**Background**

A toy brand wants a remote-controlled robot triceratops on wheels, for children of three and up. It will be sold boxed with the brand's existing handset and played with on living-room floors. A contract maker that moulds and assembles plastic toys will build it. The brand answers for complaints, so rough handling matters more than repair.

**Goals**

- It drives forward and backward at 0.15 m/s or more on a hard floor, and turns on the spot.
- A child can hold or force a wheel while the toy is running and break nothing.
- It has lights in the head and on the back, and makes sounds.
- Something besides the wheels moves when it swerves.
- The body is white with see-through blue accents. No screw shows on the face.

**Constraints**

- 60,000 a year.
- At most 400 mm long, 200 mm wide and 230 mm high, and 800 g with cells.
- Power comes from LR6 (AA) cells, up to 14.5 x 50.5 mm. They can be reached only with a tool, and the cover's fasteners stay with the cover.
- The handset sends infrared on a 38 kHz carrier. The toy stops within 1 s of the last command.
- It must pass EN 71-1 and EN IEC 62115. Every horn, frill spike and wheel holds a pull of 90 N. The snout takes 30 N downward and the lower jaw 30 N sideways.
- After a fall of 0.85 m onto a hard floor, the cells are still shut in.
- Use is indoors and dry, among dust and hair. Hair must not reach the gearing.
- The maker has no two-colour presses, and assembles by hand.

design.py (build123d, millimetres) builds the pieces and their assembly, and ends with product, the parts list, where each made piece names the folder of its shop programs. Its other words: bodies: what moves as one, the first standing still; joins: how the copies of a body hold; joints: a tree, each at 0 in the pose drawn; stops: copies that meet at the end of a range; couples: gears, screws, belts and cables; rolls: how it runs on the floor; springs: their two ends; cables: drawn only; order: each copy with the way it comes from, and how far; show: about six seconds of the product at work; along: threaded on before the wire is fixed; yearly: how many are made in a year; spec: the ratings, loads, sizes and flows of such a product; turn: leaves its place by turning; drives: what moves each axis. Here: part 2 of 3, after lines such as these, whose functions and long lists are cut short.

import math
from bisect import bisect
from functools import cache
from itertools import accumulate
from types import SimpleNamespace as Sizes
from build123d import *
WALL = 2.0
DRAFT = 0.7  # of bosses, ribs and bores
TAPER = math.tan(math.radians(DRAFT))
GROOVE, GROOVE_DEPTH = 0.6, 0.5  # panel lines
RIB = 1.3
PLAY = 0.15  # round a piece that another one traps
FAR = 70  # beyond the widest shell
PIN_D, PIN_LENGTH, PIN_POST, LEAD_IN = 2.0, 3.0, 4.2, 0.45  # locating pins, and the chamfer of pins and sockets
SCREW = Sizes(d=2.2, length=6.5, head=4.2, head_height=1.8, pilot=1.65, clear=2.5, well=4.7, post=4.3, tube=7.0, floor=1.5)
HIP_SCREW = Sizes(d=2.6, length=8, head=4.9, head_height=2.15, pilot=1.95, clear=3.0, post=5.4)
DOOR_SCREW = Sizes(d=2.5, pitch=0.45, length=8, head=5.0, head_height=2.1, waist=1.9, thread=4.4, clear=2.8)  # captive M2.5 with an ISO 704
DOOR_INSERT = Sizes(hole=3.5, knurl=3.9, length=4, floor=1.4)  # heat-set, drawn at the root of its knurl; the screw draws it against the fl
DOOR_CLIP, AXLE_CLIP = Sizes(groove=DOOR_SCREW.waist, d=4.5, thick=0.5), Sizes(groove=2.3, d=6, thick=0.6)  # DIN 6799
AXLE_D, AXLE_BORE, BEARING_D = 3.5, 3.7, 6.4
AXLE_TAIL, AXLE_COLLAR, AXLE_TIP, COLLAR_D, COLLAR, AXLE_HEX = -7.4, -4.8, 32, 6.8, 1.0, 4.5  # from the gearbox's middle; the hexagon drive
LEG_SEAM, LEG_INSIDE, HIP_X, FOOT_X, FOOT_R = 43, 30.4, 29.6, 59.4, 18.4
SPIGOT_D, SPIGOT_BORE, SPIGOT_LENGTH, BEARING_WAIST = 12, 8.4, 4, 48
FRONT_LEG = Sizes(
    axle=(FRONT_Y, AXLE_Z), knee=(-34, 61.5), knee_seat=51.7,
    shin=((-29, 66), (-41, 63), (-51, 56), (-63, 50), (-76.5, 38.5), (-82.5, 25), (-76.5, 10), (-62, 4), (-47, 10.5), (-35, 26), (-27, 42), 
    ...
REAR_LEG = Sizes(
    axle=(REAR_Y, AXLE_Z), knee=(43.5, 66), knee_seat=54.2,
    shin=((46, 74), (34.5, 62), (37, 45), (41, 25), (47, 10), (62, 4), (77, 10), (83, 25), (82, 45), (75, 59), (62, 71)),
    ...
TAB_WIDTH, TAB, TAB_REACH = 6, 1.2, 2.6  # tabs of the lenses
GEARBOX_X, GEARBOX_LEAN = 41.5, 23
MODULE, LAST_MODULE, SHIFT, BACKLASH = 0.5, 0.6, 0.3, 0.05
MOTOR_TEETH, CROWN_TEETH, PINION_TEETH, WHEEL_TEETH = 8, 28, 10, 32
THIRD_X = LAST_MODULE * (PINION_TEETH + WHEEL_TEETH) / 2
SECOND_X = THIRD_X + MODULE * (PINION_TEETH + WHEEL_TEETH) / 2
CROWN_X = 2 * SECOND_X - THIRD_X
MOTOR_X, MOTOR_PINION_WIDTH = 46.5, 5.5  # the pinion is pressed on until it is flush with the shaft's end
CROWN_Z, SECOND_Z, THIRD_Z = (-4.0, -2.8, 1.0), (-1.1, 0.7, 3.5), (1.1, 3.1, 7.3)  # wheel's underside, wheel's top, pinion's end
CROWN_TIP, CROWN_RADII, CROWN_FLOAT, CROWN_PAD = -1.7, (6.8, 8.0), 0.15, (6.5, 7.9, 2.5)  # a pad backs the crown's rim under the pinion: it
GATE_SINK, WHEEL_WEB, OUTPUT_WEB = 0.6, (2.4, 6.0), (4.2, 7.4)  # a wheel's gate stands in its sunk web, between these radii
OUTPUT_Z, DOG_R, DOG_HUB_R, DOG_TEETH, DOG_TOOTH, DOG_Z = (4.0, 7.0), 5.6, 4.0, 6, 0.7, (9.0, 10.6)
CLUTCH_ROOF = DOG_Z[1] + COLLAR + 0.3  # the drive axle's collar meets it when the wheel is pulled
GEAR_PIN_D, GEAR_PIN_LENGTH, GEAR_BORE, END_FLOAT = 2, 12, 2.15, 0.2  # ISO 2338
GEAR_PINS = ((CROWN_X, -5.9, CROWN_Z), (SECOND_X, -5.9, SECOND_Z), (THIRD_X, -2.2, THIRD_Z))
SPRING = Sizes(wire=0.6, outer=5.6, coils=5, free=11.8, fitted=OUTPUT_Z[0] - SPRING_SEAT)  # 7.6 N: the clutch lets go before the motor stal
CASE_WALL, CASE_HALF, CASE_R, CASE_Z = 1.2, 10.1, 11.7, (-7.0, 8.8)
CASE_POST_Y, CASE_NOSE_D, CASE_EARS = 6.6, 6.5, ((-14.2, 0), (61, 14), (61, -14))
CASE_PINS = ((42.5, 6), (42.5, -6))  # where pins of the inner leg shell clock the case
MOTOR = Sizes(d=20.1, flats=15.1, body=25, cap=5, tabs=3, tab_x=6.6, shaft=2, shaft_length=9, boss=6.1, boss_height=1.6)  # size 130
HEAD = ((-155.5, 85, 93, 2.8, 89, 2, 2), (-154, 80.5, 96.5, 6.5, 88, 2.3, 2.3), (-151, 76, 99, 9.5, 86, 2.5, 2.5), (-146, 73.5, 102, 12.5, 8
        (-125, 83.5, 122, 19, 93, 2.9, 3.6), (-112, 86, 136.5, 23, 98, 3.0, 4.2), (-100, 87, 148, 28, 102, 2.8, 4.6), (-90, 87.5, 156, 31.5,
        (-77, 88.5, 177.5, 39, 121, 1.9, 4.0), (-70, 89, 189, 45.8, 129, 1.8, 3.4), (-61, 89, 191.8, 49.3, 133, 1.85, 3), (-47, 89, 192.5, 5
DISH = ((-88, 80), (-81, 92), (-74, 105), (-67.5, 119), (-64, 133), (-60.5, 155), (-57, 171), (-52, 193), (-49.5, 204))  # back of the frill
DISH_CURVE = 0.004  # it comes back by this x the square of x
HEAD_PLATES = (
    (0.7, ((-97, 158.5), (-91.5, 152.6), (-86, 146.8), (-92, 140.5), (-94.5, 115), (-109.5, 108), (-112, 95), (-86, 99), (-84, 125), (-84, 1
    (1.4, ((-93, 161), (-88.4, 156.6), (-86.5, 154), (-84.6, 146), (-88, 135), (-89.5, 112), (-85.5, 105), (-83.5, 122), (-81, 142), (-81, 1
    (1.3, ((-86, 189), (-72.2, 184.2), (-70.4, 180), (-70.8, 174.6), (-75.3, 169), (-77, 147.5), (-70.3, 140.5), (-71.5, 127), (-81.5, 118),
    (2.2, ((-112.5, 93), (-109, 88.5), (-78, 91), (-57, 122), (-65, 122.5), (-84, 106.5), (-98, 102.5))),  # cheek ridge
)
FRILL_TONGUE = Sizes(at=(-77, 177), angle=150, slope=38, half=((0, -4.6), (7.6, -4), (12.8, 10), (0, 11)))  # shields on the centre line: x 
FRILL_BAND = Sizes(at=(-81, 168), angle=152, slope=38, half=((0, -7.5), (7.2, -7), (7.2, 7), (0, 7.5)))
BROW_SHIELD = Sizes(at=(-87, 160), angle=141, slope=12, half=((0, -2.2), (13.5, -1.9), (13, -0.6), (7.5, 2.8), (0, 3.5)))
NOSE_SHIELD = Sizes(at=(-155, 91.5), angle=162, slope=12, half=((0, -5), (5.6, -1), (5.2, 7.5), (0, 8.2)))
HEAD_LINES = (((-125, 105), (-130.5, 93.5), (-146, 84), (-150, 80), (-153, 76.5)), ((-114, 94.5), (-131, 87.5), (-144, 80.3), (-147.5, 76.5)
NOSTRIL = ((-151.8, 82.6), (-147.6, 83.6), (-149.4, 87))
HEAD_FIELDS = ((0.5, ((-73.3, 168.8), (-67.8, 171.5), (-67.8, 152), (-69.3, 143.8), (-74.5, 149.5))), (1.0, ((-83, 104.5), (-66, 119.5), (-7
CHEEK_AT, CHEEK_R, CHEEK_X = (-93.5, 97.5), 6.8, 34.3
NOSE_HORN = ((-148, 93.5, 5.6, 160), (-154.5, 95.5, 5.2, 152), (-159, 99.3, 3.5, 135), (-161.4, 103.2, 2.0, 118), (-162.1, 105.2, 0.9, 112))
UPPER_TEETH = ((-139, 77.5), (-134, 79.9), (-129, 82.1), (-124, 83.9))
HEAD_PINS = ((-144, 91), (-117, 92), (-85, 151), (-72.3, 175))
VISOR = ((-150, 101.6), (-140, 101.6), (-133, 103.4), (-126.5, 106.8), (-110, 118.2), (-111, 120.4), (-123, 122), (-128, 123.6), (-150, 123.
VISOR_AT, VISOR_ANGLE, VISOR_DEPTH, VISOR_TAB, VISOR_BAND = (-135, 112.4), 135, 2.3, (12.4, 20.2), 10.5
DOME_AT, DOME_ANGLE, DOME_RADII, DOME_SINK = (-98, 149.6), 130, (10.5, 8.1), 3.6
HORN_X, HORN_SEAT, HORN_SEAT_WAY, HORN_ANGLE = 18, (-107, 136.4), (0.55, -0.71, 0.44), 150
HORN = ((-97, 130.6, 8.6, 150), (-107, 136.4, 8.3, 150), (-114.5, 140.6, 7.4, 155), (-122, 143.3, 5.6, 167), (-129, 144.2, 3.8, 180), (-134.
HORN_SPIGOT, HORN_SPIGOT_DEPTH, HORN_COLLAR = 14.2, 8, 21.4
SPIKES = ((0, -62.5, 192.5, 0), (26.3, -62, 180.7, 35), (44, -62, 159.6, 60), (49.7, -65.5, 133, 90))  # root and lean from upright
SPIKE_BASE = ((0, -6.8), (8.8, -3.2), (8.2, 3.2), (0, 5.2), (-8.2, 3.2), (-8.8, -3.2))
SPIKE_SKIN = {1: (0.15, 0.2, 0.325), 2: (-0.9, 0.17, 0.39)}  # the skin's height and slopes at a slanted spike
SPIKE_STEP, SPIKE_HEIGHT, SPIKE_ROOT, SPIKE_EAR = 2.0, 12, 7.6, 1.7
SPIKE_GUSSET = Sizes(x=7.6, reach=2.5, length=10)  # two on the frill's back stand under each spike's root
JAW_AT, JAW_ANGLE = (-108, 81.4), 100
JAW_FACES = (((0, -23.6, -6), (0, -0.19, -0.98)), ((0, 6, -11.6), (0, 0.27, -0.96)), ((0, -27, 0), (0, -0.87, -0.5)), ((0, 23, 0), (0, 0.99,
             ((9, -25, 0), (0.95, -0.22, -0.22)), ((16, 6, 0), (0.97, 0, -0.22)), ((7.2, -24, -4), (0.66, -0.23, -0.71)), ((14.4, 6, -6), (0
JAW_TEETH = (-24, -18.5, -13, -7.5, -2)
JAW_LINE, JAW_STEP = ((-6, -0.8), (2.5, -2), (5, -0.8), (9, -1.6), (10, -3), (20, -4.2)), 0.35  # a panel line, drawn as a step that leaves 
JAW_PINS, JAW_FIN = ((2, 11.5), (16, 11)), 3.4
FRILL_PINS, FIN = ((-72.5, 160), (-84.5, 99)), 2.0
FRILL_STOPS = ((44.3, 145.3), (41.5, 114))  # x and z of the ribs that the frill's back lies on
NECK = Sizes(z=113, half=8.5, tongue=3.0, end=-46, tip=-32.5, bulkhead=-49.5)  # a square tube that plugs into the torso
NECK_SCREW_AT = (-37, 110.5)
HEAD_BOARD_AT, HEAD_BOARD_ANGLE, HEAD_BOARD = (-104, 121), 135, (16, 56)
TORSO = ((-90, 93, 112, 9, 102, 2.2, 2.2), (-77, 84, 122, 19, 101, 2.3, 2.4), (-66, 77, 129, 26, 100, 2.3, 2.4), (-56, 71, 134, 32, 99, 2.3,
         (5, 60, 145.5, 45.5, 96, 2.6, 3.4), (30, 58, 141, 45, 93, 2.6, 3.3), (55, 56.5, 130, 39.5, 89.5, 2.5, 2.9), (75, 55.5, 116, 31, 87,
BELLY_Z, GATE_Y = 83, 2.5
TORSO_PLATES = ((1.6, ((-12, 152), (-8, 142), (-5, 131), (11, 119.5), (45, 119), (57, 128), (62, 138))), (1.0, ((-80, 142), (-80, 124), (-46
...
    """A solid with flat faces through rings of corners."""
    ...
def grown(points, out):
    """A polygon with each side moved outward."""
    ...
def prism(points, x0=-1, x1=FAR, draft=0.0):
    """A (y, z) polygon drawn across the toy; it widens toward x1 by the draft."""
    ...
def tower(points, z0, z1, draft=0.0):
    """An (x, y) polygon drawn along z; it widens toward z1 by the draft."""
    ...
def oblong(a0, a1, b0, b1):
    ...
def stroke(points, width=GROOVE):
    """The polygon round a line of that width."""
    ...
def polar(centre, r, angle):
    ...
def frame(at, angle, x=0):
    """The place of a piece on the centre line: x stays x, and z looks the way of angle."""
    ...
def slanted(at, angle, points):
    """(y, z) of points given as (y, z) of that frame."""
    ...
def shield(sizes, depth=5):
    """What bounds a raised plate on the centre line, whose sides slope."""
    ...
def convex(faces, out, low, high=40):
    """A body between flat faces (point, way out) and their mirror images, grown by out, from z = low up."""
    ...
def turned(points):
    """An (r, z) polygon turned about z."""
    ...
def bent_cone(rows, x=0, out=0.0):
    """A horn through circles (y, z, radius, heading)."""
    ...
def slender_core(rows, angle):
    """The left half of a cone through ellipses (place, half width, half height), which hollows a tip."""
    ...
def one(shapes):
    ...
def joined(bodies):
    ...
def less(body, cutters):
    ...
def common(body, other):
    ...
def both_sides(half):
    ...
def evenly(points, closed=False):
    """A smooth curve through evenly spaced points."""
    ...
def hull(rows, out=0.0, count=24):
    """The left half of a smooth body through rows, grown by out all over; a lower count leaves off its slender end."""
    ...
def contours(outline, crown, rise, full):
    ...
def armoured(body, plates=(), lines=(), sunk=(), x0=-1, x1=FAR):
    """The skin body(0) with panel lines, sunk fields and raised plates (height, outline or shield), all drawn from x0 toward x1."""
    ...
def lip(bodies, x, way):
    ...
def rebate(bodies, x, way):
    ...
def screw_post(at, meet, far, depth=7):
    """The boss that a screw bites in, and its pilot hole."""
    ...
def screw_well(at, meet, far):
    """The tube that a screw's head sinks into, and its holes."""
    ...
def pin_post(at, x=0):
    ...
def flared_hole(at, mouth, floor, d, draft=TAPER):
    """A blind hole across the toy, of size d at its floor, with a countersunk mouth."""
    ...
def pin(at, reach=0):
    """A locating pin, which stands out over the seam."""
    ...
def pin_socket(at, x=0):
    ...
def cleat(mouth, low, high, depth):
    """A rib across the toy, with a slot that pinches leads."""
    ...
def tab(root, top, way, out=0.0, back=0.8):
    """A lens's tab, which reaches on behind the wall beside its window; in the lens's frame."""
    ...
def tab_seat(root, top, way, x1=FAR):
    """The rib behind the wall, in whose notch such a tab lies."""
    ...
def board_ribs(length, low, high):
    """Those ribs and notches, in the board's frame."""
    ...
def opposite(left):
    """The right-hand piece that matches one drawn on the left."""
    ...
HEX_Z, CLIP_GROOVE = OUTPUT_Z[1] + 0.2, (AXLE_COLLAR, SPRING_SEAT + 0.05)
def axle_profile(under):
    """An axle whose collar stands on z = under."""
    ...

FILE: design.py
def make_drive_axle():
    """Dog, gear and spring go on over its tail. The dog lies on the hexagon against the collar, and a clip takes the spring."""
    with BuildPart() as axle:  # knurled in the rim
        with BuildSketch(Plane.XZ):
            Polygon(*axle_profile(DOG_Z[1]), align=None)
            Polygon(*oblong(AXLE_CLIP.groove / 2, AXLE_D, *CLIP_GROOVE), align=None, mode=Mode.SUBTRACT)
        revolve(axis=Axis.Z)
        with BuildSketch(Plane.XY.offset(HEX_Z)):
            RegularPolygon(AXLE_HEX / 2, 6, major_radius=False)
        extrude(amount=DOG_Z[1] - HEX_Z)
    return axle.part


# ---------------------------------------------------------------- Gearbox

def tooth_angle(module, teeth, shift, r):
    """Half the angle that an involute tooth of 20 degrees fills at radius r."""
    pressure, pitch = math.radians(20), module * teeth / 2
    at = math.acos(min(pitch * math.cos(pressure) / r, 1))
    return (module * (math.pi / 2 + 2 * shift * math.tan(pressure)) - BACKLASH) / (2 * pitch) + math.tan(pressure) - pressure - math.tan(at) + at


def spur(module, teeth, shift, z0, z1, phase=0.0):
    pitch = module * teeth / 2
    root, tip = pitch + module * (shift - 1.25), pitch + module * (shift + 0.95)
    base = max(pitch * math.cos(math.radians(20)), root + 0.25 * module)
    flank = [(r, math.degrees(tooth_angle(module, teeth, shift, r))) for r in (root, base, (base + tip) / 2, tip)]
    sides = [[Vector(*polar((0, 0), r, 360 * (k + phase) / teeth + way * angle), z0) for r, angle in flank[::-way]] for k in range(teeth) for way in (-1, 1)]
    edges = [edge for a, b in zip(sides, sides[1:] + sides[:1]) for edge in (Edge.make_spline(a), Edge.make_line(a[-1], b[0]))]
    return Solid.extrude(Face(Wire(edges)), (0, 0, z1 - z0))


def gear_bore(d=GEAR_BORE):
    return rod((0, 0, -10), (0, 0, 1), 30, d)


def make_motor_pinion():
    with BuildPart() as pinion:
        add(spur(MODULE, MOTOR_TEETH, SHIFT, 0, MOTOR_PINION_WIDTH, 0.5))
        add(gear_bore(MOTOR.shaft - 0.06), mode=Mode.SUBTRACT)
    return pinion.part


def crown_section(r):
    """A crown tooth at radius r: the rack that rolls on the motor's pinion there."""
    rolling = r * MOTOR_TEETH / CROWN_TEETH
    slope = math.tan(math.acos(MODULE * MOTOR_TEETH / 2 * math.cos(math.radians(20)) / rolling))
    half = rolling * (math.pi / MOTOR_TEETH - tooth_angle(MODULE, MOTOR_TEETH, SHIFT, rolling)) - BACKLASH
    root, tip = min(half + (-CROWN_Z[1] - rolling) * slope, 0.66), half + (-CROWN_TIP - rolling) * slope
    return Wire.make_polygon([(r, -root, CROWN_Z[1]), (r, root, CROWN_Z[1]), (r, tip, CROWN_TIP), (r, -tip, CROWN_TIP)])


def make_crown_gear():
    low, top, end = CROWN_Z
    tooth = Solid.make_loft([crown_section(r) for r in CROWN_RADII], ruled=True)
    with BuildPart() as gear:
        add(rod((0, 0, low), (0, 0, 1), top - low, 2 * CROWN_RADII[1] + 0.3))
        add([Rot(Z=360 * k / CROWN_TEETH) * tooth for k in range(CROWN_TEETH)])
        add(spur(MODULE, PINION_TEETH, SHIFT, top, end, 0.5))
        add(gear_bore(), mode=Mode.SUBTRACT)
    return gear.part


def sunk_web(radii, z):
    """A ring in a wheel's underside, in which the gate's stub clears the next gear."""
    inner, outer = radii
    return turned([(inner, z), (outer, z), (outer - 0.2, z + GATE_SINK), (inner + 0.2, z + GATE_SINK)])


def compound_gear(levels, pinion_module):
    low, top, end = levels
    with BuildPart() as gear:
        add(spur(MODULE, WHEEL_TEETH, -SHIFT, low, top))
        add(spur(pinion_module, PINION_TEETH, SHIFT, top, end, 0.5))
        add([gear_bore(), sunk_web(WHEEL_WEB, low)], mode=Mode.SUBTRACT)
    return gear.part


def make_second_gear():
    return compound_gear(SECOND_Z, MODULE)


def make_third_gear():
    return compound_gear(THIRD_Z, LAST_MODULE)


def clutch_teeth(inner, outer):
    """Ridges with flanks of 50 degrees, which ride out of their grooves under overload."""
    top, half = OUTPUT_Z[1], 0.25 + DOG_TOOTH / math.tan(math.radians(50))
    ridge = prism([(-half, top), (-0.25, top - DOG_TOOTH), (0.25, top - DOG_TOOTH), (half, top)], inner, outer)
    return [Rot(Z=360 * k / DOG_TEETH) * ridge for k in range(DOG_TEETH)]


def make_output_gear():
    with BuildPart() as gear:
        add(spur(LAST_MODULE, WHEEL_TEETH, -SHIFT, *OUTPUT_Z))
        add([gear_bore(AXLE_BORE), sunk_web(OUTPUT_WEB, OUTPUT_Z[0]), *clutch_teeth(3.2, DOG_R)], mode=Mode.SUBTRACT)
    return gear.part


def make_clutch_dog():
    with BuildPart() as dog:
        add(turned([(0, OUTPUT_Z[1]), (DOG_R, OUTPUT_Z[1]), (DOG_R - 0.05, DOG_Z[0]), (DOG_HUB_R, DOG_Z[0]), (DOG_HUB_R - 0.05, DOG_Z[1]), (0, DOG_Z[1])]))
        add(clutch_teeth(3.4, DOG_R - 0.2))
        with BuildSketch(Plane.XY.offset(OUTPUT_Z[1])):
            RegularPolygon(AXLE_HEX / 2 + 0.05, 6, major_radius=False)
        extrude(amount=DOG_Z[1] - OUTPUT_Z[1], mode=Mode.SUBTRACT)
        chamfer(dog.faces().sort_by(Axis.Z)[-1].inner_wires()[0].edges(), 0.3)
    return dog.part


def coil(sizes):
    with BuildPart() as spring:
        with BuildSketch():
            Circle(sizes.outer / 2)
            Circle(sizes.outer / 2 - sizes.wire, mode=Mode.SUBTRACT)
        extrude(amount=sizes.fitted)
    return spring.part


def make_clutch_spring():
    return coil(SPRING)


def motor_chamber(way, out):
    """Half the cradle of the motor, grown by out."""
    ends = oblong(MOTOR_X - out, MOTOR_X + MOTOR.body + out, -20, 20)
    return common(rod((MOTOR_X - 5, 0, 0), (1, 0, 0), MOTOR.body + 10, MOTOR.d + 2 * out), tower(ends, way * (MOTOR.flats / 2 + out), 0, 1))


def case_body(way, out):
    """Half the gear case, grown by out: chambers for the gears, the clutch and the motor."""
    top = abs(CASE_Z[way > 0]) + out
    lean = top * TAPER
    chambers = [drafted((0, 0, way * top), (0, 0, -way), top, 2 * (CASE_R + out - lean)), tower(grown(oblong(0, MOTOR_X, -CASE_HALF, CASE_HALF), out - lean), way * top, 0, DRAFT),
                motor_chamber(way, CASE_WALL + 0.08 + out)]
    if way > 0:
        chambers.append(drafted((0, 0, CLUTCH_ROOF + CASE_WALL + out), (0, 0, -1), 6, 2 * (DOG_R + 0.4 + CASE_WALL + out)))
    return joined(chambers)


def motor_passages():
    """Notches for the motor's front boss, and for its rear bearing and terminals."""
    back = MOTOR_X + MOTOR.body
    return [rod((MOTOR_X - 3, 0, 0), (1, 0, 0), MOTOR.body + 8, MOTOR.boss + 0.1), block(back - 1, back + 4, -8, 8, -1.3, 1.3)]


def case_ears(top):
    """Bosses for the case's screws, each on a web."""
    webs = [tower(stroke([(x, y), (x, 0.6 * y) if y else (0.7 * x, 0)], 4), top, 0, DRAFT) for x, y in CASE_EARS]
    return webs + [drafted((*at, top), (0, 0, -top), abs(top), 5.4) for at in CASE_EARS]


def make_gear_case_inner():
    floor, down = CASE_Z[0], (0, 0, -1)
    seats = ((CROWN_X, CROWN_Z[0]), (SECOND_X, SECOND_Z[0] - END_FLOAT), (THIRD_X, THIRD_Z[0] - END_FLOAT))  # the pinion's force keeps the crown on its post and pad
    inner, outer, half = CROWN_PAD
    posts = [drafted((x, 0, z), down, z - floor - 0.5, 3.7) for x, z in seats] + [tower(oblong(CROWN_X + inner, CROWN_X + outer, -half, half), CROWN_Z[0], floor + 0.5, DRAFT)]
    posts += [drafted((0, y, floor + 6.4), down, 6, SCREW.post) for y in (-CASE_POST_Y, CASE_POST_Y)]
    with BuildPart() as case:
        add(case_body(-1, 0.0))
        add(case_ears(-6))
        add(case_body(-1, -CASE_WALL), mode=Mode.SUBTRACT)
        add([*posts, drafted((0, 0, AXLE_COLLAR - END_FLOAT), down, 1.5, BEARING_D)])
        add([Pos(*at, floor) * turned([(0, 0), (PIN_D / 2 + 0.35, 0), (PIN_D / 2 + 0.05, 0.3), (PIN_D / 2 + 0.05, 2), (0, 2)]) for at in CASE_PINS], mode=Mode.SUBTRACT)
        add([*motor_passages(), gear_bore(AXLE_BORE), *(rod((x, 0, z - 0.1), (0, 0, 1), 12, GEAR_PIN_D + 0.04) for x, z, _ in GEAR_PINS)], mode=Mode.SUBTRACT)
        add([drafted((*at, -7), (0, 0, 1), 8, SCREW.pilot - 0.07) for at in CASE_EARS] + [drafted((0, y, 0), down, 8, SCREW.pilot - 0.07) for y in (-CASE_POST_Y, CASE_POST_Y)], mode=Mode.SUBTRACT)
    return case.part


def make_gear_case_outer():
    roof, up = CASE_Z[1], (0, 0, 1)
    posts = [drafted((x, 0, z), up, roof - z - 0.5, 3.7) for x, z in ((CROWN_X, CROWN_Z[2] + CROWN_FLOAT), (SECOND_X, SECOND_Z[2] + END_FLOAT))]
    x, z, _ = GEAR_PINS[2]
    nose = FOOT_X - GEARBOX_X
    with BuildPart() as case:
        add(case_body(1, 0.0))
        add(case_ears(SCREW.floor))
        add([drafted((x, 0, z + GEAR_PIN_LENGTH + 1.1), (0, 0, -1), 3, 4.2), rod((0, 0, nose), (0, 0, -1), 5.5, CASE_NOSE_D - 0.1, CASE_NOSE_D + 0.15)])
        add(case_body(1, -CASE_WALL), mode=Mode.SUBTRACT)
        add(posts)
        add([*motor_passages(), gear_bore(AXLE_BORE), *(rod((x, 0, z + GEAR_PIN_LENGTH + 0.1), (0, 0, -1), 12, GEAR_PIN_D + 0.04) for x, z, _ in GEAR_PINS)], mode=Mode.SUBTRACT)
        add([rod((*at, -1), up, 3, SCREW.clear) for at in CASE_EARS], mode=Mode.SUBTRACT)
    return case.part


# ---------------------------------------------------------------- Head

VISOR_PLACE, DOME_PLACE, JAW_PLACE = frame(VISOR_AT, VISOR_ANGLE), frame(DOME_AT, DOME_ANGLE), frame(JAW_AT, JAW_ANGLE)
HEAD_BOARD_PLACE, HORN_PLACE = frame(HEAD_BOARD_AT, HEAD_BOARD_ANGLE), frame(HORN_SEAT, HORN_ANGLE, HORN_X)
SPIKE_PLACES = [Pos(x, y, z) * Rot(Y=lean) for x, y, z, lean in SPIKES]
ALL_SPIKES = SPIKE_PLACES + [Pos(-x, y, z) * Rot(Y=-lean) for x, y, z, lean in SPIKES[1:]]
DOME_TABS = [(DOME_RADII[1] - 0.2, TAB - DOME_SINK, way) for way in (-1, 1)]
VISOR_TABS = [(VISOR_TAB[1], -2.2, 1)]


@cache
def dish(shift=0.0, way=1):
    """All that lies behind (way 1) or before (way -1) the dished back of the frill, shifted along y."""
    def bow(x):
        return Wire([Edge.make_spline([(x, y + shift + DISH_CURVE * x * x, z) for y, z in DISH])])
    return Solid.extrude(Shell.make_loft([bow(x) for x in range(-60, 61, 20)]).face(), (0, way * 45, 0))


def dome_body(out=0.0):
    arc = Edge.make_ellipse(*(r + out for r in DOME_RADII), start_angle=0, end_angle=180)
    half = Pos(Z=-DOME_SINK - 0.6) * Solid.revolve(Face(Wire([arc, Edge.make_line(arc.end_point(), arc.start_point())])), 180, Axis.X)
    return half.split(Plane.XY.offset(-DOME_SINK - 0.1 * bool(out)))


def horn_seat_plane(depth=0.0):
    way = Vector(HORN_SEAT_WAY).normalized()
    return Plane(Vector(HORN_X, *HORN_SEAT) - way * depth, x_dir=Vector(1, 0, 0) - way * way.X, z_dir=way)


def horn_collar():
    top = horn_seat_plane()
    collar = (HORN_PLACE * rod((0, 0, -14), (0, 0, 1), 28, HORN_COLLAR + 1, HORN_COLLAR - 1)).split(top, Keep.BOTTOM)
    return collar.fillet(1.4, collar.faces().sort_by(Axis(top.origin, top.z_dir))[-1].edges())


def horn_socket(reach=20):
    return HORN_PLACE * drafted((0, 0, -HORN_SPIGOT_DEPTH - 3), (0, 0, 1), HORN_SPIGOT_DEPTH + reach, HORN_SPIGOT + 0.05)


def spike_window(k):
    slanted_one = k in SPIKE_SKIN
    return SPIKE_PLACES[k] * tower(grown(SPIKE_BASE, PLAY if slanted_one else 0.06), -SPIKE_ROOT - (0 if slanted_one else 6), 6, 0 if slanted_one else DRAFT)


def spike_relief(k):
    """Frees the core that forms the window of slanted spike k: all that lies inboard of the window, under a plane along the skin."""
    (height, across, along), place, inboard = SPIKE_SKIN[k], SPIKE_PLACES[k], Vector(-14, 0, 0)
    def corners(out):
        return [(place * Pos(x, y, z)).position for x, y in grown(SPIKE_BASE, out) for z in (height + across * x + along * y, -SPIKE_ROOT - 0.5)]
    return ConvexPolyhedron([*corners(PLAY), *(p + inboard for p in corners(PLAY + 0.2))], mode=Mode.PRIVATE).solid()


def jaw_slot():
    (front, _), (back, _) = JAW_PINS
    return JAW_PLACE * prism(oblong(front - 3.7, back + 3.7, 0, 9), JAW_FIN / 2 + 0.3, -2, DRAFT)


def head_pins():
    """Each locating pin, and how far its post stands back for a fin."""
    return [(at, 0) for at in HEAD_PINS] + [(at, FIN / 2 + 0.2) for at in FRILL_PINS]


def jaw_pins():
    return slanted(JAW_AT, JAW_ANGLE, JAW_PINS)


def jaw_posts():
    """They take the two steel pins through the jaw's fin; a web ties each to the palate."""
    x = JAW_FIN / 2 + 0.4
    return [pin_post(at, x) for at in jaw_pins()] + [JAW_PLACE * prism(oblong(y - RIB / 2, y + RIB / 2, 2, z), x + 0.3, FAR, DRAFT) for y, z in JAW_PINS]


def frill_stops():
    return [less(prism(oblong(-85, -50, z - RIB / 2, z + RIB / 2), x, FAR, DRAFT), [dish(-WALL - 0.1)]) for x, z in FRILL_STOPS]


def cheek_disc():
    face = turned([(0, -6), (CHEEK_R + 0.2, -6), (CHEEK_R, -0.6), (CHEEK_R - 0.6, 0), (5.1, 0), (4.8, -0.9), (4.3, -0.9), (3.4, 0), (0, 0.5)])
    return Pos(CHEEK_X, *CHEEK_AT) * Rot(Y=90) * face


def nose_core():
    return Solid.make_loft([Wire.make_circle(r, Plane(frame(at, 155))) for at, r in (((-147, 93), 3.5), ((-156.5, 96.8), 2.3))]).split(Plane.YZ)


def cheek_core():
    return boss(CHEEK_AT, CHEEK_X - 2.6, 20, 2 * (CHEEK_R - WALL))


@cache
def head_shell():
    """What both halves share, drawn on the left."""
    def body(out):
        return hull(HEAD, out)
    brow, skull, rim, cheek = HEAD_PLATES
    rim = rim[0], joined([prism(rim[1], draft=-DRAFT), shield(FRILL_TONGUE)])
    skin = armoured(body, (brow, (0.6, shield(FRILL_BAND)), skull, (2.0, shield(BROW_SHIELD, 7)), rim, cheek, (1.5, shield(NOSE_SHIELD, 9))), HEAD_LINES, [NOSTRIL])
    fields = [less(prism(outline, 20, FAR, DRAFT), [body(height)]) for height, outline in HEAD_FIELDS]
    teeth = [prism([(y - 1.9, z + 3), (y - 1.1, z - 0.8), (y + 1.1, z + 0.2), (y + 1.9, z + 4.5)], 0, 12.3 + 1.1 * k, -DRAFT) for k, (y, z) in enumerate(UPPER_TEETH)]
    ribs = [pin_post(*place) for place in head_pins()] + jaw_posts() + frill_stops() + [HEAD_BOARD_PLACE * rib for rib in board_ribs(HEAD_BOARD[1], -2.4, BOARD + 2.4)]
    ribs += [DOME_PLACE * tab_seat(*place) for place in DOME_TABS] + [VISOR_PLACE * tab_seat(*place) for place in VISOR_TABS]
    with BuildPart() as head:
        add(skin)
        add(fields, mode=Mode.SUBTRACT)
        add([bent_cone(NOSE_HORN).split(Plane.YZ), horn_collar(), cheek_disc(), *teeth])
        add(less(joined([body(-WALL), nose_core(), cheek_core()]), ribs), mode=Mode.SUBTRACT)
        add(dish(), mode=Mode.SUBTRACT)
    return head.part


def head_windows():
    tabs = [DOME_PLACE * tab(*place, PLAY) for place in DOME_TABS] + [VISOR_PLACE * tab(*place, PLAY, VISOR_TAB[1] - VISOR_TAB[0]) for place in VISOR_TABS]
    holes = [flared_hole(at, JAW_FIN / 2 + 0.4, GEAR_PIN_LENGTH / 2 + 0.3, GEAR_PIN_D + 0.03) for at in jaw_pins()]
    return [prism(VISOR, -3, FAR, DRAFT), DOME_PLACE * dome_body(PLAY), horn_socket(), jaw_slot(), *map(spike_window, range(len(SPIKES))), *map(spike_relief, SPIKE_SKIN), *tabs, *holes]


def make_head_left():
    with BuildPart() as head:
        add(head_shell())
        add(less(one(lip(lambda out: [hull(HEAD, out)], 0, -1)), [prism(oblong(-160, -149, 89, 102), -3, 3), prism(oblong(-70.5, -40, 180, 200), -3, 3), prism(oblong(-86, -40, 80, 95), -3, 3), DOME_PLACE * prism(oblong(-12, 12, -9, 9), -3, 3)]))
        add([pin(at, back) for at, back in head_pins()])
        add(head_windows(), mode=Mode.SUBTRACT)
    return head.part


def make_head_right():
    with BuildPart() as head:
        add(head_shell())
        add(rebate(lambda out: [hull(HEAD, out)], 0, 1), mode=Mode.SUBTRACT)
        add([*head_windows(), *(pin_socket(*place) for place in head_pins())], mode=Mode.SUBTRACT)
    return opposite(head.part)


def neck_half(y):
    """The neck tapers toward the tail by its draft."""
    return NECK.half + (NECK_SCREW_AT[0] - y) * TAPER


def neck_box(back, out=0.0):
    """The neck from y = back forward, grown by out."""
    half = neck_half(back) + out
    return frame((0, NECK.z), 0) * tower(oblong(-half, half, -half, half), back, -90, DRAFT)


def neck_core(back):
    """The neck's hollow, which leaves its left wall thicker."""
    return common(neck_box(back, -WALL), Pos(X=WALL - NECK.tongue) * neck_box(back + 1, -WALL))


def neck_tongue():
    """The neck's left wall, which runs on to take the screw."""
    (_, z), inside = NECK_SCREW_AT, NECK.half - WALL - 0.1
    return common(neck_box(NECK.tip), prism([(NECK.end - 2, NECK.z - inside), (NECK.tip, z - 3.6), (NECK.tip, z + 4), (NECK.end - 2, NECK.z + inside)], 0))


def neck_ribs():
    """They spread the neck's load over the frill's back."""
    place, wall = frame((0, NECK.z), 0), neck_half(-72) - WALL / 2
    bars = [place * Rot(Z=90 * k) * tower(oblong(wall - RIB / 2, wall + RIB / 2, -50, 50), -83, -58, DRAFT) for k in range(4)]
    taper = faceted(*([(x, y, z) for x, z in oblong(-half, half, low, high)] for y, half, low, high in ((-81.5, 10, 103, 123), (-60, 40, 99, 152))))
    return less(common(joined(bars), taper), [dish(-WALL / 2)])


def fin(at):
    """A fin on the front of the frill's back, for a pin of the head to pass through."""
    y, z = at
    return frame((0, z), 0) * tower(oblong(-FIN / 2 + 0.1, FIN / 2 - 0.1, -3.3, 3.3), y - 3.3, y + 16, DRAFT)


def spike_gussets():
    """They stand under the side walls of the spikes' roots, and take a blow on a spike."""
    g, top, gussets = SPIKE_GUSSET, -SPIKE_ROOT - 0.1, []
    rows = ((-g.reach, 0.6, 2.5, 0), (16, 0.85, 1.6 * g.length, 0.25))  # y, half thickness, length, draft at the root's side
    for place in ALL_SPIKES:
        for x in (-g.x, g.x):
            gussets.append(place * faceted(*([(u, y, z) for u, z in oblong(x - half, x + half, top - length, top - 0.2 + rise)] for y, half, length, rise in rows)))
    return [less(gusset, [dish(-WALL / 2)]) for gusset in gussets]


def make_frill_back():
    half = neck_half(NECK.end - 1)
    lead_in = frame((0, NECK.z), 0) * tower(oblong(-half, half, -half, half), NECK.end - 1, NECK.end, -35)
    with BuildPart() as back:
        add(common(less(dish(-WALL), [dish()]), both_sides(hull(HEAD, -WALL - 0.12))))
        add([*(less(fin(at), [dish(-WALL / 2)]) for at in FRILL_PINS), neck_ribs(), *spike_gussets()])
        add([common(neck_box(NECK.end - 1), dish(-WALL / 2)), lead_in, neck_tongue()])
        add(neck_core(NECK.tip + 1), mode=Mode.SUBTRACT)
        add([rod((-3, *at), (1, 0, 0), 6, PIN_D + 0.1) for at in FRILL_PINS], mode=Mode.SUBTRACT)
        add(rod((0, *NECK_SCREW_AT), (1, 0, 0), 2 * NECK.half, SCREW.clear), mode=Mode.SUBTRACT)
    return back.part


def jaw_line(side):
    """A step whose wall stands upright, and runs out on the jaw's leaning side."""
    def corners(y, z):
        x = min(at[0] - (way[1] * (y - at[1]) + way[2] * (z - at[2])) / way[0] for at, way in JAW_FACES[4:6]) - JAW_STEP
        return [(side * u, y, v) for u, v in ((x, z), (x + 2, z), (x + 2, z - 3), (x - 3 * TAPER, z - 3))]
    return [ConvexPolyhedron([*corners(*a), *corners(*b)], mode=Mode.PRIVATE).solid() for a, b in zip(JAW_LINE, JAW_LINE[1:])]


def make_jaw():
    (front, _), (back, _) = JAW_PINS
    wall = 1.8
    (x, y, _), way = JAW_FACES[4]
    teeth = [Pos(side * (x - (v - y) * way[1] / way[0] - 1.05), v, 0) * Rot(Z=-side * 13) * tower(oblong(-0.5, 0.5, -1.2, 1.2), 2.6, -0.01, 8) for v in JAW_TEETH for side in (-1, 1)]
    blade = less(tower(oblong(-JAW_FIN / 2, JAW_FIN / 2, front - 3.3, back + 3.3), 15, -12, DRAFT), [less(block(-5, 5, -40, 40, -20, -1), [convex(JAW_FACES, -wall / 2, -20)])])
    with BuildPart() as jaw:
        add(convex(JAW_FACES, 0.0, -20, 0))
        add([*jaw_line(1), *jaw_line(-1)], mode=Mode.SUBTRACT)
        add(convex(JAW_FACES, -wall, -20, 1), mode=Mode.SUBTRACT)
        add([blade, *teeth, *(Pos(side * 2.6, -26, 0) * tower(oblong(-1.2, 1.2, -0.5, 0.5), 2.6, -0.01, 8) for side in (-1, 1))])
        add([rod((-3, *at), (1, 0, 0), 6, GEAR_PIN_D + 0.1) for at in JAW_PINS], mode=Mode.SUBTRACT)
    return jaw.part


def visor_prism():
    return prism(grown(VISOR, -0.12), 0, 30, DRAFT)


def make_visor():
    half = joined([hull(HEAD, 0.3), common(hull(HEAD, 0.9), faceted(*([(-1, y, 90), (x, y, 90), (x - 0.6, y - 30, 125), (-1, y - 30, 125)] for x, y in ((VISOR_BAND - 1, -135), (VISOR_BAND + 3, -90)))))])
    half = less(common(half, visor_prism()), [hull(HEAD, -VISOR_DEPTH)])
    with BuildPart() as visor:
        add(VISOR_PLACE.inverse() * both_sides(half))
        add([tab(*place, back=VISOR_TAB[1] - VISOR_TAB[0]) for place in VISOR_TABS])
    return visor.part


def make_dome():
    with BuildPart() as dome:
        add(dome_body())
        add([tab(*place) for place in DOME_TABS])
        add(dome_body(-1.4), mode=Mode.SUBTRACT)
    return dome.part


def horn_core(out=0.0):
    return Solid.make_loft([Wire.make_circle(r + out, Plane((0, y, z))) for y, z, r in ((0, -HORN_SPIGOT_DEPTH - 1, HORN_SPIGOT / 2 - 1.1), (-4.0, 22, 1.3))], ruled=True)


@cache
def make_horn_left():
    seat = Plane(HORN_PLACE.inverse() * horn_seat_plane().location)
    with BuildPart() as horn:
        add((HORN_PLACE.inverse() * bent_cone(HORN, HORN_X)).split(seat))
        add(drafted((0, 0, -HORN_SPIGOT_DEPTH), (0, 0, 1), HORN_SPIGOT_DEPTH + 8, HORN_SPIGOT).split(seat.offset(0.2), Keep.BOTTOM))
        add(horn_core(), mode=Mode.SUBTRACT)
    return horn.part


def make_horn_right():
    return opposite(make_horn_left())


def make_spike():
    def ring(size, z):
        return [(x * size, y * size, z) for x, y in SPIKE_BASE]
    ear = SPIKE_BASE[1][0] + SPIKE_EAR
    with BuildPart() as spike:
        add(tower(grown(SPIKE_BASE, -0.1), SPIKE_STEP, -SPIKE_ROOT, DRAFT))
        add(faceted(ring(0.78, SPIKE_STEP), ring(0.42, SPIKE_HEIGHT - 0.6), ring(0.33, SPIKE_HEIGHT)))
        add(block(-ear, ear, -1.5, 2.5, -SPIKE_ROOT, TAB - SPIKE_ROOT))
        add(faceted(ring(0.8, -SPIKE_ROOT - 0.1), ring(0.76, 0.2), ring(0.56, SPIKE_STEP), ring(0.2, SPIKE_HEIGHT - 1.5)), mode=Mode.SUBTRACT)
    return spike.part


# ---------------------------------------------------------------- Tail

def tail_cut(joint, way, out=0.0):
    """All that lies behind (way 1) or before (way -1) one face of a gap, moved by out. The gap opens toward the sides, so that its rims meet at the end of the swing."""
    spread = (math.tan(math.radians(joint.swing)) - TAIL_GAP / joint.half) / 2
    def ring(x):
        y = joint.y - way * (TAIL_GAP / 2 + spread * x - out)
        return [(x, y + 50 * joint.down, joint.z - 50), (x, y, joint.z), (x, y + 70 * joint.up, joint.z + 70), (x, y + way * 150, joint.z + 70), (x, y + way * 150, joint.z - 50)]
    return faceted(ring(-2), ring(FAR))


def shelves(joint):
    """The ribs above and below a tongue, whose notches hold its pegs."""
    return [prism(oblong(joint.pivot - PEG_D / 2 - 1.5, joint.y + 12, z, z + way * RIB), 0, FAR, DRAFT) for z, way in ((joint.high + 0.3, 1), (joint.low - 0.3, -1))]


def tongue_window(joint):
    half = TONGUE / 2 + (joint.y - joint.pivot + 3) * math.tan(math.radians(joint.swing)) + 0.15
    return prism(oblong(joint.pivot, joint.y + 12, joint.low - 0.2, joint.high + 0.2), half, -2, DRAFT)

def peg(joint, out=0.0):
    return rod((0, joint.pivot, joint.low - PEG_LENGTH - out), (0, 0, 1), joint.high - joint.low + 2 * (PEG_LENGTH + out), PEG_D + 2 * out)


def tail_body(k, out, body=None):
    """Segment k of the tail, grown by out."""
    body = body or (hull(TAIL, out, 20) if out < -0.6 else hull(TAIL, out))
    ends = [tail_cut(TAIL_JOINTS[k], -1, out)] + [tail_cut(joint, 1, out) for joint in TAIL_JOINTS[k + 1:k + 2]]
    return less(body, ends)


def tip_room():
    """The hollow of the last segment, which ends in a slender cone."""
    return joined([less(tail_body(3, -TAIL_WALL), [prism(oblong(181, 200, 60, 130), -1, FAR, 3)]), slender_core(TIP_CORE, 44)])


@cache
def tail_skin():
    return armoured(lambda out: hull(TAIL, out), [(0.9, shield(crest)) for crest in TAIL_CREST], sunk=TAIL_FIELDS)


def tail_half(k, left):
    """Half of segment k, drawn on the left. The screws come from the right."""
    joint, following = TAIL_JOINTS[k], TAIL_JOINTS[k + 1:k + 2]
    fixings = [screw_post(at, 0, FAR, 5.7) if left else screw_well(at, 0, FAR) for at in TAIL_SCREWS[k]]
    ribs = [fixing[0] for fixing in fixings] + [pin_post(at) for at in TAIL_PINS[k]] + [shelf for j in following for shelf in shelves(j)]
    blade = less(prism(oblong(joint.pivot, joint.y + 12, joint.low, joint.high), 0, TONGUE / 2), [tail_cut(joint, 1, 1.4)])
    with BuildPart() as half:
        add(tail_body(k, 0.0, tail_skin()))
        add([blade, peg(joint).split(Plane.YZ)])
        add(less(tail_body(k, -TAIL_WALL) if following else tip_room(), ribs), mode=Mode.SUBTRACT)
        add([*(hole for fixing in fixings for hole in fixing[1:]), *(cut for j in following for cut in (tongue_window(j), peg(j, PLAY)))] or [], mode=Mode.SUBTRACT)
        add([pin(at) if left else pin_socket(at) for at in TAIL_PINS[k]], mode=Mode.ADD if left else Mode.SUBTRACT)
    return half.part if left else opposite(half.part)


def make_tail_root_left():
    return tail_half(0, True)


def make_tail_root_right():
    return tail_half(0, False)


def make_tail_second_left():
    return tail_half(1, True)


def make_tail_second_right():
    return tail_half(1, False)


def make_tail_third_left():
    return tail_half(2, True)


def make_tail_third_right():
    return tail_half(2, False)


def make_tail_tip_left():
    return tail_half(3, True)


def make_tail_tip_right():
    return tail_half(3, False)


# ---------------------------------------------------------------- Pod

INSERT_PLACE = frame(INSERT_AT, INSERT_ANGLE)
POD_BOARD_PLACE = INSERT_PLACE * Pos(Z=-POD_BOARD_DEPTH)
INSERT_TABS = [(abs(y) + 0.4, TAB - INSERT_DEPTH, way[1]) for (_, y, _), way in INSERT_FACES[:2]]


def pod_body(out):
    """Body, barrel and foot of the pod's left half, grown by out."""
    body = hull(POD, out, 19 if out < -0.6 else 24)
    if out < -1:
        body = joined([less(body, [prism(oblong(59, 90, 100, 170), -1, FAR, 3)]), slender_core(POD_CORE, -25)])
    barrel = rod((0, *POD_BARREL), (1, 0, 0), POD_HALF + out * 1.6, 2 * (POD_BARREL_R + out + 0.3), 2 * (POD_BARREL_R + out))
    barrel = barrel.fillet(max(POD_RIM_R + out, 0.3), barrel.faces().sort_by(Axis.X)[-1].edges())
    return joined([body, barrel, prism(grown(POD_FOOT, out), 0, POD_FOOT_HALF + out, -1)])


def pod_slots():
    chevrons = [[(y + k * POD_CHEVRON_STEP[0], z + k * POD_CHEVRON_STEP[1]) for y, z in POD_CHEVRON] for k in range(3)]
    return [prism(stroke(line, 1.5), 3, FAR, DRAFT) for line in (*chevrons, POD_SLOTS[0])]


def pod_opening():
    return prism(POD_OPENING, -2, FAR, DRAFT)


def pod_half(left):
    fixings = [screw_post(at, meet, FAR, 5.7) if left else screw_well(at, -meet, FAR) for at, meet in ((POD_BARREL, 0), (POD_SCREW, 0))]
    dial = less(rod((POD_HALF - 1, *POD_BARREL), (1, 0, 0), 2, 15), [prism([polar(POD_BARREL, r, angle) for r, angle in ((5, 25), (9, 25), (9, 60), (9, 105), (5, 105), (5, 65))])])
    with BuildPart() as half:
        add(pod_body(0.0))
        add([dial, less(prism(stroke(POD_SLOTS[1], 1.5), 0, FAR, DRAFT), [hull(POD, -GROOVE_DEPTH)])], mode=Mode.SUBTRACT)
        add(less(pod_body(-POD_WALL), [fixing[0] for fixing in fixings]), mode=Mode.SUBTRACT)
        add([pod_opening(), *pod_slots(), *(hole for fixing in fixings for hole in fixing[1:]), *(rod((5, *at), (1, 0, 0), 10, PIN_POST + 0.2) for at in POD_PEGS)], mode=Mode.SUBTRACT)
    return half.part if left else opposite(half.part)


def make_pod_left():
    return pod_half(True)


def make_pod_right():
    return pod_half(False)


def insert_body(out):
    return convex(INSERT_FACES, out, -INSERT_DEPTH - max(out, 0))


def make_pod_insert():
    with BuildPart() as insert:
        add([insert_body(0.0), *(tab(*place) for place in INSERT_TABS)])
        add(insert_body(-INSERT_WALL), mode=Mode.SUBTRACT)
    return insert.part


# ---------------------------------------------------------------- Torso

def hip_recess(leg, out):
    """The recess that a thigh lies in; out moves its faces into the air."""
    ring = [(p.Y, p.Z) for p in contours(leg.thigh, leg.thigh_crown, leg.thigh_x - LEG_SEAM, leg.thigh_full)[0][0]]
    start = ring.index(min(ring, key=lambda p: p[1]))
    rims = [evenly([(x, *p) for p in grown(ring[start:] + ring[:start], gap - out)], True) for x, gap in ((HIP_X + out, 0.3), (HIP_X + 20, 0.7))]
    return Solid.make_loft([Wire([rim]) for rim in rims], ruled=True)


def neck_notch():
    """Through the front wall and the bulkhead."""
    def corners(y):
        half = neck_half(y) + 0.12
        flared = half + (half + 2) * TAPER
        return [(-2, y, NECK.z - flared), (half, y, NECK.z - half), (half, y, NECK.z + half), (-2, y, NECK.z + flared)]
    return faceted(corners(-85), corners(NECK.end))


def under_seam():
    """All that lies below the belly's seam, which falls to the sides by its draft."""
    return faceted(*([(-FAR, y, 0), (FAR, y, 0), (FAR, y, BELLY_Z - FAR * TAPER), (0, y, BELLY_Z), (-FAR, y, BELLY_Z - FAR * TAPER)] for y in (-120, 120)))


def torso_body(out, body=None):
    """The left half of the torso with its ends and recesses, grown by out."""
    return less(body or hull(TORSO, out), [dish(0.4 - out, -1), tail_cut(TAIL_JOINTS[0], 1, out), hip_recess(FRONT_LEG, out), hip_recess(REAR_LEG, out)])


def pod_window():
    foot = prism(oblong(POD_FOOT[2][0] - 0.1, POD_FOOT[3][0] + 0.3, 140, 160), POD_FOOT_HALF + PLAY, -2, DRAFT)
    return [foot, INSERT_PLACE * convex(INSERT_FACES[:3], PLAY, -INSERT_DEPTH - 1, 10), *(INSERT_PLACE * tab(*place, PLAY) for place in INSERT_TABS)]


def lug(at):
    """It takes a screw of the belly, whose hole a side core forms."""
    (x, y), (wide, high) = at, LUG
    return prism(oblong(y - wide / 2, y + wide / 2, BELLY_Z - 2, BELLY_Z + high), x - wide / 2, FAR, DRAFT)


def lug_pilot(at, length=9):
    return drafted((*at, BELLY_Z + LUG[1] + 0.5), (0, 0, -1), length, SCREW.pilot - 0.07)


def grille():
    arcs = [[polar(GRILLE_AT, r, a + (b - a) * k / 2) for k in range(3)] for r, spans in GRILLE_ARCS for a, b in spans]
    return [prism(stroke(arc, 1.15), 38, FAR, DRAFT) for arc in arcs]


def clamp_screws():
    return [polar(SPEAKER_AT, CLAMP_EAR, angle) for angle in (CLAMP_ANGLE, CLAMP_ANGLE + 180)]


CLAMP_X = SPEAKER_X - SPEAKER.gasket - SPEAKER.sheet


@cache
def torso_skin():
    skin = armoured(lambda out: hull(TORSO, out), TORSO_PLATES, TORSO_LINES, [SHOULDER_SCOOP])
    rings = [less(boss(centre, x, FAR, 2 * r + GROOVE), [boss(centre, FAR, x, 2 * r - GROOVE - 2 * (FAR - x) * TAPER), hull(TORSO, -GROOVE_DEPTH)]) for (centre, r), x in ((GRILLE_RING, 35), (RUMP_RING, 27))]
    return less(torso_body(0.0, less(skin, rings)), [under_seam()])


@cache
def torso_room():
    ribs = [lug(at) for at in BELLY_SCREWS] + [boss(at, POD_FOOT_HALF - 3.5, FAR, PIN_POST - 0.1) for at in POD_PEGS]
    ribs += [shelves(TAIL_JOINTS[0])[0], *(INSERT_PLACE * tab_seat(*place) for place in INSERT_TABS), *(POD_BOARD_PLACE * rib for rib in board_ribs(POD_BOARD[1], -2, 20))]
    ribs += [prism(oblong(y - RIB / 2, y + RIB / 2, z, 160), POD_FOOT_HALF + 0.3, FAR, DRAFT) for y, z in POD_PEGS]  # webs
    ribs.append(prism(oblong(BELLY_SCREWS[0][1], BELLY_SCREWS[1][1], BELLY_Z + 0.2, BELLY_Z + 0.2 + RIB), HIP_X - WALL - 5, FAR, DRAFT))  # a sill under the hip screws
    ribs.append(prism(oblong(NECK.bulkhead, NECK.bulkhead + RIB, NECK.z - 17, 160), 0, FAR, DRAFT))
    y, z = NECK_SCREW_AT
    ribs.append(prism(oblong(NECK.bulkhead + 0.5, y, z - RIB / 2, z + RIB / 2), NECK.half + 2, FAR, DRAFT))  # from the bulkhead to the neck screw's boss
    return less(torso_body(-WALL), [*ribs, cleat(HIP_CLEAT, 3, 3, 4.5)])


def torso_openings():
    hips = [rod((HIP_X - WALL - 0.5, *at), (1, 0, 0), WALL + 1, d) for leg in (FRONT_LEG, REAR_LEG) for at, d in ((leg.spigot, SPIGOT_D + 0.2), *((at, HIP_SCREW.clear) for at in leg.hip_screws))]
    return [*hips, *pod_window(), neck_notch(), tongue_window(TAIL_JOINTS[0]), peg(TAIL_JOINTS[0], PLAY), *map(lug_pilot, BELLY_SCREWS)]


def torso_seam(out):
    return [torso_body(out)]


def make_torso_left():
    posts = [screw_post(at, meet, FAR, 8) for at, meet in (*TORSO_SCREWS, (NECK_SCREW_AT, NECK.half + 0.1))] + [screw_post(at, CLAMP_X, FAR, 7) for at in clamp_screws()]
    seat = less(boss(SPEAKER_AT, CLAMP_X + 0.1, FAR, SPEAKER.d + 2.2), [boss(SPEAKER_AT, FAR, 0, SPEAKER.d - 2 * SPEAKER.rim - 1), rod((0, *SPEAKER_AT), (1, 0, 0), SPEAKER_X, SPEAKER.d + 0.2)])
    with BuildPart() as torso:
        add(torso_skin())
        add(less(torso_room(), [seat, cleat(NECK_CLEAT, 3, 30, 5.5), *(post for post, _ in posts)]), mode=Mode.SUBTRACT)
        add(less(one(lip(torso_seam, 0, -1)), [block(-3, 3, -120, -58, 0, 131), block(-3, 3, -120, 120, 0, BELLY_Z + 12)]))
        add([*torso_openings(), *grille(), *(pilot for _, pilot in posts)], mode=Mode.SUBTRACT)
    return torso.part


def make_torso_right():
    wells = [screw_well(at, -meet, FAR) for at, meet in TORSO_WELLS]
    with BuildPart() as torso:
        add(torso_skin())
        add(less(torso_room(), [well[0] for well in wells]), mode=Mode.SUBTRACT)
        add(less(one(rebate(torso_seam, 0, 1)), [block(-3, 3, -120, -58.5, 0, 130.5), block(-3, 3, -120, 120, 0, BELLY_Z + 11.5)]), mode=Mode.SUBTRACT)
        add([boss(at, -meet, 0, SCREW.tube) for at, meet in TORSO_WELLS])
        add([*torso_openings(), *(hole for well in wells for hole in well[1:])], mode=Mode.SUBTRACT)
    return opposite(torso.part)


def make_speaker_clamp():
    with BuildPart() as clamp:
        with BuildSketch():
            Circle(SPEAKER.d / 2 + 1.2)
            SlotCenterToCenter(2 * CLAMP_EAR, 6.4)
            Circle(SPEAKER.floor / 2 + 1.4, mode=Mode.SUBTRACT)
            with GridLocations(2 * CLAMP_EAR, 0, 2, 1):
                Circle(SCREW.clear / 2, mode=Mode.SUBTRACT)
        extrude(amount=CLAMP)
    return clamp.part


# ---------------------------------------------------------------- Belly, cell bay and door

DOOR_Z, DOOR_FRONT, DOOR_BACK, DOOR_HALF = FLOOR_Z + DOOR, BAY_Y[0] - 1.2, BAY_Y[1] + 1.2, BAY_HALF + 1.0
HOOK_Z, SWITCH_Z = DOOR_Z + 1.45, BOARD_Z - SWITCH.height
INSERT_Z = DOOR_Z + DOOR_CLIP.thick + 0.3 + DOOR_INSERT.floor
CONTACTS = ((-CELL.pitch, -1, 1), (CELL.pitch, 1, 1), (CELL.pitch / 2, -1, 2), (-CELL.pitch / 2, 1, 2))  # x, end of the bay, pads
CELLS = ((-CELL.pitch, 1), (0, -1), (CELL.pitch, 1))  # x, and the end of the bay at which its minus lies


def door_outline(out=0.0, back=0.0):
    """Its recess is longer: behind by the slide, and in front by what the swing takes."""
    half = [(DOOR_HALF, DOOR_FRONT - DOOR_PLAY * bool(back)), (DOOR_HALF, DOOR_BACK + back), (8, DOOR_BACK + back), (4.5, DOOR_SCREW_Y + 4.3 + back)]
    return grown(half + [(-x, y) for x, y in half[::-1]], out)


def belly_body(out):
    """The whole belly, grown by out: with a flat pad under the cells and a notch for each thigh."""
    pad = [(DOOR_HALF + 2.2, DOOR_FRONT - 6), (DOOR_HALF + 2.2, DOOR_BACK + 4.5), (12, DOOR_SCREW_Y + 9)]
    floor = tower(grown(pad + [(-x, y) for x, y in pad[::-1]], out), FLOOR_Z - out, 75, 6)
    spans = [(min(y for y, _ in leg.thigh) - 0.7, max(y for y, _ in leg.thigh) + 0.9) for leg in (FRONT_LEG, REAR_LEG)]
    notches = [tower(grown(oblong(side * (HIP_X - 0.05), side * FAR, *span), -out), BELLY_Z + 2, 40, 1) for span in spans for side in (-1, 1)]
    end = tail_cut(TAIL_JOINTS[0], 1, out).split(Plane.YZ)
    body = less(both_sides(less(hull(TORSO, out), [end])), [block(-FAR, FAR, -120, 120, 0, FLOOR_Z - out), block(-FAR, FAR, -120, 120, BELLY_Z + 1.5, 200)])
    return less(joined([body, floor]), notches)


def bay(out=0.0):
    return tower(grown(oblong(-BAY_HALF + 0.2, BAY_HALF - 0.2, BAY_Y[0] + 0.1, BAY_Y[1] - 0.1), out), BAY_TOP + out, FLOOR_Z - 1 + 1.5 * out, DRAFT)


def contact_place(x, end):
    """y of a contact runs up the bay's end wall, z into the bay."""
    return Plane((x, BAY_Y[end > 0] - end * CONTACT.stand, CELL_Z), x_dir=(end, 0, 0), z_dir=(0, -end, 0)).location


def bay_ribs():
    """Ramped ribs whose lips hold the contacts against the end walls and keep a reversed cell off the plus dimple, and ridges between the cells."""
    def guard(x, side, end):
        def ring(z, reach):
            lean = (BAY_TOP - z) * TAPER
            mouth, edge, back, slot = T_SLOT.mouth + lean, CONTACT.half + 0.1 + lean, T_SLOT.rib - lean, T_SLOT.depth + lean
            return [(x + side * u, BAY_Y[end > 0] - end * v, z) for u, v in ((edge, -1), (back, -1), (back, reach), (mouth, reach), (mouth, slot), (edge, slot))]
        return faceted(ring(CELL_Z + CONTACT.bridge + 0.4, T_SLOT.lip), ring(CELL_Z + 0.4, CONTACT.guard), ring(BAY_TOP + 0.5, CONTACT.guard + 0.12))
    ribs = [guard(x, side, end) for x, _ in CELLS for side in (-1, 1) for end in (-1, 1)]
    return ribs + [tower(oblong(x - 0.5, x + 0.5, BAY_Y[0] + 10, BAY_Y[1] - 10), CELL_Z + 3.5, BAY_TOP + 0.5, 8) for x in (-CELL.pitch / 2, CELL.pitch / 2)]


def belly_screws():
    return [(side * x, y, BELLY_Z - x * TAPER) for x, y in BELLY_SCREWS for side in (-1, 1)]


def cradle(x, y, z):
    """A fork on the belly's post, with a flared mouth: a flank's lug slides in to its end, and the screw finds its pilot."""
    out, slot, way = CRADLE_HALF, LUG[0] / 2 + 0.2, math.copysign(1, x)
    half = [(-out, out), (out, out), (out, slot + 0.6), (out - 1, slot), (0.05 - slot, slot)]
    return tower([(x + way * u, y + v) for u, v in half + [(u, -v) for u, v in half[::-1]]], z + CRADLE_HEIGHT, z - 1, DRAFT)


def belly_lines():
    """The flanks' panel lines, where they run on under the seam."""
    slabs = [tower(oblong(x, FAR, y - GROOVE / 2, y + GROOVE / 2), BELLY_Z + 1, 50, DRAFT) for x, y in ((31, WAIST_LINE_Y), (20, RUMP_LINE_Y))]
    lines = [less(slab, [hull(TORSO, -GROOVE_DEPTH)]) for slab in slabs]
    return lines + [line.mirror(Plane.YZ) for line in lines]


def tab_windows():
    return [tower(oblong(x - DOOR_TAB - 0.3, x + DOOR_TAB + 0.3, DOOR_FRONT - DOOR_PLAY - 0.25, BAY_Y[0] + DOOR_SLIDE + 0.5), DOOR_Z + 2.5, FLOOR_Z, DRAFT) for x in DOOR_TABS]


def belly_tongue_slot():
    root = TAIL_JOINTS[0]
    return tower(oblong(-TONGUE / 2 - 1.5, TONGUE / 2 + 1.5, root.pivot + 2.8, root.y + 3), root.low - 0.25, BELLY_Z + 3, DRAFT)


def gate_reliefs():
    """They clear the scars of the flanks' gates."""
    return [block(side * 40, side * 48, GATE_Y - 3, GATE_Y + 3, BELLY_Z - 0.75, BELLY_Z + 1) for side in (-1, 1)]


def door_screw_hole():
    """From below: room for the clip, a floor, and the insert's hole, which opens inside the belly with a lead-in."""
    room, clear, r, top = DOOR_CLIP.d / 2 + 0.15, DOOR_SCREW.clear / 2, DOOR_INSERT.hole / 2 - 0.04, INSERT_Z + DOOR_INSERT.length
    floor = INSERT_Z - DOOR_INSERT.floor
    steps = [(room, DOOR_Z - 1), (room, floor), (clear, floor), (clear, INSERT_Z), (r, INSERT_Z), (r, top - 0.3), (DOOR_INSERT.knurl / 2 + 0.1, top), (DOOR_INSERT.knurl / 2 + 0.1, top + 1)]
    return Pos(Y=DOOR_SCREW_Y) * turned([(0, DOOR_Z - 1), *steps, (0, top + 1)])


def make_belly():
    down, up, root = (0, 0, -1), (0, 0, 1), TAIL_JOINTS[0]
    posts = [Pos(x, y, z) * tower(oblong(-CRADLE_HALF, CRADLE_HALF, -CRADLE_HALF, CRADLE_HALF), CRADLE_HEIGHT + 8, -33, DRAFT) for x, y, z in belly_screws()] + [drafted((*at, BOARD_Z), down, 20, SCREW.post + 0.3) for at in BOARD_SCREWS]
    posts += [drafted((0, root.pivot, root.low - 0.3), down, 20, PEG_D + 3), drafted((0, DOOR_SCREW_Y, INSERT_Z + DOOR_INSERT.length), down, 13, 2 * DOOR_INSERT.hole), bay(BAY_WALL)]
    posts += [tower(door_outline(1.8, DOOR_SLIDE + 1.5), DOOR_Z + 1.4, FLOOR_Z, 1), *(tower(oblong(x - 0.6, x + 0.6, BOARD_Y[1] - 2, BOARD_Y[1] + 3), BOARD_Z, 50, DRAFT) for x in (-21, 0, 21))]
    lever = (SWITCH.lever_size[0] + SWITCH.travel + 1) / 2
    holes = [hole for x, y, z in belly_screws() for hole in (drafted((x, y, z - SCREW.floor), down, 35, SCREW.well), rod((x, y, z + 1), down, 3, SCREW.clear))]
    holes += [drafted((*at, BOARD_Z - 5.5), up, 6, SCREW.pilot - 0.05) for at in BOARD_SCREWS]
    holes += [door_screw_hole(), drafted((0, root.pivot, root.low - 8), up, 9, PEG_D + 0.1), tower(oblong(-2, 2, SWITCH_Y - lever, SWITCH_Y + lever), 60, SWITCH_Z + 1, DRAFT)]
    holes += [block(x - 1.8, x + 1.8, BAY_Y[end > 0] - end * 0.05, BAY_Y[end > 0] - end * 0.85, BAY_TOP - 1, BAY_TOP + 3) for x, _ in CELLS for end in (-1, 1)]
    with BuildPart() as belly:
        add(belly_body(0.0))
        add(less(belly_body(-WALL), posts), mode=Mode.SUBTRACT)
        add(under_seam(), mode=Mode.INTERSECT)
        add([cradle(*at) for at in belly_screws()])
        add([less(bay(), bay_ribs()), tower(door_outline(0.2, DOOR_SLIDE), DOOR_Z, FLOOR_Z - 1, 1)], mode=Mode.SUBTRACT)
        add([*holes, belly_tongue_slot(), *tab_windows(), *gate_reliefs(), *belly_lines()], mode=Mode.SUBTRACT)
    return belly.part


def door_rib(x):
    """It keeps the door flat, and so its hooks in, when a fall throws the cells on it; its ramps pass under the contacts."""
    rib, root, top = DOOR_RIB, DOOR_Z - 0.1, DOOR_Z + DOOR_RIB.height
    side = [(DOOR_FRONT + 0.5, root), (BAY_Y[1] - rib.end, root), (BAY_Y[1] - rib.fall, top), (BAY_Y[0] + rib.rise, top), (BAY_Y[0] + rib.start, HOOK_Z + 0.9), (DOOR_FRONT + 0.5, HOOK_Z + 0.9)]
    return common(prism(side, -FAR, FAR), tower(oblong(x - rib.thick / 2, x + rib.thick / 2, DOOR_FRONT, DOOR_BACK), top, root, DRAFT))


def make_battery_door():
    with BuildPart() as door:
        add(tower(door_outline(), FLOOR_Z, DOOR_Z))
        add(drafted((0, DOOR_SCREW_Y, FLOOR_Z - 2.6), (0, 0, 1), 2.8, 8))  # guards the screw's head
        add([block(x - DOOR_TAB, x + DOOR_TAB, DOOR_FRONT, DOOR_FRONT + 1.3, DOOR_Z - 0.1, HOOK_Z + 0.9) for x in DOOR_TABS])
        add([block(x - DOOR_TAB, x + DOOR_TAB, DOOR_FRONT - 2, DOOR_FRONT + 0.5, HOOK_Z, HOOK_Z + 0.9) for x in DOOR_TABS])
        add([door_rib(x) for x in DOOR_TABS])
        roots = door.edges().filter_by(Axis.Y).filter_by_position(Axis.Z, DOOR_Z - 0.01, DOOR_Z + 0.01).filter_by_position(Axis.X, -CELL.pitch, CELL.pitch)
        fillet([edge for edge in roots if edge.length > CELL.length], DOOR_RIB.radius)
        add([rod((0, DOOR_SCREW_Y, FLOOR_Z), (0, 0, -1), 3, DOOR_SCREW.head + 0.6), rod((0, DOOR_SCREW_Y, FLOOR_Z - 1), (0, 0, 1), 4, DOOR_SCREW.clear)], mode=Mode.SUBTRACT)
    return door.part


TAG_ROOT = BAY_TOP + BAY_WALL - CELL_Z  # where a tag comes out of the bay's roof
TAG_END = TAG_ROOT + math.radians(CONTACT.angle) * (CONTACT.radius + CONTACT.sheet / 2) + CONTACT.leg
